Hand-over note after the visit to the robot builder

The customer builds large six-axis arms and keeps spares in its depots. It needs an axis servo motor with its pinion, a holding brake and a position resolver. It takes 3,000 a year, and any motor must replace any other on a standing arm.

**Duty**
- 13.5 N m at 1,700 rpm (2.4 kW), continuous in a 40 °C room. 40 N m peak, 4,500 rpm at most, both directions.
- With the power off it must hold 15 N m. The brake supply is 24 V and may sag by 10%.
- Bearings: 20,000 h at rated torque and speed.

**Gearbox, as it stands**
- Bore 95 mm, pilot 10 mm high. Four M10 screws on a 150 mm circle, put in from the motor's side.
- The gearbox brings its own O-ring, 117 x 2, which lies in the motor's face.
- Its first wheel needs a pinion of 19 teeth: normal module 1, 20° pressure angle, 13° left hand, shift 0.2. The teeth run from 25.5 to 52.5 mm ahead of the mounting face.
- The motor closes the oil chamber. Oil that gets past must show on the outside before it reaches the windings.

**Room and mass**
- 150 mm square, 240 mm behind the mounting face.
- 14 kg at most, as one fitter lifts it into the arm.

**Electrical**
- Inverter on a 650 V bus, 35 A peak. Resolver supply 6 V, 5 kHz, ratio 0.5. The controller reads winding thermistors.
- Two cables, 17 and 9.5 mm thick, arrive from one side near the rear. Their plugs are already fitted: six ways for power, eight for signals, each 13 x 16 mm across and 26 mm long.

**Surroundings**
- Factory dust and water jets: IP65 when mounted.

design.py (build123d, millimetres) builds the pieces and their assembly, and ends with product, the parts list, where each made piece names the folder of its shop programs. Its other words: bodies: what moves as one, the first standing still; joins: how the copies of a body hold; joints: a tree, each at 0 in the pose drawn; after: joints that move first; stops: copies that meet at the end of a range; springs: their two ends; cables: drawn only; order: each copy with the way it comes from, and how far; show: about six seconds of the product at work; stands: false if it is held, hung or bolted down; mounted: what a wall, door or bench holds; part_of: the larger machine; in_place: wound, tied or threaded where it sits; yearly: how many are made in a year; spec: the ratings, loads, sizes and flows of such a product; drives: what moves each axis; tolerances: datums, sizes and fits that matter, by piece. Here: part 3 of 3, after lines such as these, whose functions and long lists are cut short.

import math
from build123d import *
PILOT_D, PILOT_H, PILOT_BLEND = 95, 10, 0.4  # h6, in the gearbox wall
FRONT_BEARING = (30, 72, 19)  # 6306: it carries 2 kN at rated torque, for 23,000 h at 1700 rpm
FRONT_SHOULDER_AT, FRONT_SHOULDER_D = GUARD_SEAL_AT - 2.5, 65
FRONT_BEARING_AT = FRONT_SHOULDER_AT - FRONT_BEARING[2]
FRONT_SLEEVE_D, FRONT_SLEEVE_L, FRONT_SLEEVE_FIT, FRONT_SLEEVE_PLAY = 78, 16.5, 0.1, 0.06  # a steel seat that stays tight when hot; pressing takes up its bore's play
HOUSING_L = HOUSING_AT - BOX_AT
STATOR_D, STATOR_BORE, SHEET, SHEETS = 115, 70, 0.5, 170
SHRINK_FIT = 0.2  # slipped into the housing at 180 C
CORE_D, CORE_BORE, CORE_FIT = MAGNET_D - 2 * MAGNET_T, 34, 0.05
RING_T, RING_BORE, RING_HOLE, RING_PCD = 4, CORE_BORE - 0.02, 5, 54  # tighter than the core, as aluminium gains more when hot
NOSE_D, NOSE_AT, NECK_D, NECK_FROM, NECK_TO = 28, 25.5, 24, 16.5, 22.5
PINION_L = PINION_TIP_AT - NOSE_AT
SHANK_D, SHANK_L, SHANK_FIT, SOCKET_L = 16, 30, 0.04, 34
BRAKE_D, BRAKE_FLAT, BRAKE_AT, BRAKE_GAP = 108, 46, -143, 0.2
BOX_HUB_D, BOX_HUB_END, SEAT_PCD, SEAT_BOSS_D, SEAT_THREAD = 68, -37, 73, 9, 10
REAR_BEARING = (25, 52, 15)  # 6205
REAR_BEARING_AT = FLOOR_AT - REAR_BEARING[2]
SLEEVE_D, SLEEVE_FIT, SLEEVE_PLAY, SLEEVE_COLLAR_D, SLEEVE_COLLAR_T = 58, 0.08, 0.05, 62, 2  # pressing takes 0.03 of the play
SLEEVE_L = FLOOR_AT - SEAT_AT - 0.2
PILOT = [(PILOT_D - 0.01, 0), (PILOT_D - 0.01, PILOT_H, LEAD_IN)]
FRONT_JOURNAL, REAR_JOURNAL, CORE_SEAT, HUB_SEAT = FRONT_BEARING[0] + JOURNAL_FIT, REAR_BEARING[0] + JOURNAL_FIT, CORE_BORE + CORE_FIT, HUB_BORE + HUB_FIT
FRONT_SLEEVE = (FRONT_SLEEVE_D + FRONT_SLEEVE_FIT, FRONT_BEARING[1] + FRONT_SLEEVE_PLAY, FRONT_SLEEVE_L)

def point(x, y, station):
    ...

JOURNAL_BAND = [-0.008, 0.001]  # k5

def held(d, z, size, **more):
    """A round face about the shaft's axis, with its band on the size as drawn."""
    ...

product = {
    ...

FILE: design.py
    "tolerances": {  # the fits that must stay tight in the warm motor, and the pilot
        "Front shield": {"features": [held(FRONT_SLEEVE_D, FRONT_SHOULDER_AT - FRONT_SLEEVE_L / 2, "H6"), held(PILOT[0][0], PILOT_H / 2, "js6", position=0.04)]},
        "Front sleeve": {"features": [held(FRONT_SLEEVE[0], FRONT_SLEEVE_L / 2, [0, 0.02]), held(FRONT_SLEEVE[1], FRONT_SLEEVE_L / 2, "H6")]},
        "Rear box": {"features": [held(SLEEVE_D, BOX_HUB_END + SLEEVE_L / 2, "H6")]},
        "Bearing sleeve": {"features": [held(SLEEVE_D + SLEEVE_FIT, SLEEVE_L / 2, "js6"), held(REAR_BEARING[1] + SLEEVE_PLAY, SLEEVE_L / 2, "H6")]},
        "Housing": {"features": [held(STATOR_D, -HOUSING_L / 2, "H6")]},
        "Stator lamination": {"features": [held(STATOR_D + SHRINK_FIT, SHEET / 2, [-0.065, 0.04])]},
        "Rotor lamination": {"features": [held(CORE_BORE, SHEET / 2, [-0.045, 0.025])]},
        "Balance ring": {"features": [held(RING_BORE, RING_T / 2, "JS7")]},
        "Shaft": {"features": [held(SHANK_D, NOSE_AT - SOCKET_L / 2, "H6"), held(FRONT_JOURNAL, FRONT_BEARING_AT + FRONT_BEARING[2] / 2, JOURNAL_BAND),
                               held(REAR_JOURNAL, REAR_BEARING_AT + REAR_BEARING[2] / 2, JOURNAL_BAND)]},
        "Pinion": {"features": [held(SHANK_D + SHANK_FIT, -SHANK_L / 2, "js6")]},
    },
    "show": [
        {"move": {"brake": BRAKE_GAP}, "seconds": 0.4},
        {"move": {"rotor": 720}, "seconds": 2.4},
        {"move": {"rotor": -180}, "seconds": 2},
        {"move": {"rotor": 0}, "seconds": 0.8},
        {"move": {"brake": 0}, "seconds": 0.4},
    ],
    "spec": {
        "size": [270, 130, 130], "grams": 11600, "watts": 2400,
        "mates": [["Front shield-1", "PCD 150"]],
        "loads": [{"joint": "rotor", "newton_metres": 13.5}, {"on": "Pinion-1", "newtons": 1480, "way": [0, 0, -1], "at": point(0, 0, NOSE_AT + PINION_L / 2)}],
    },
}
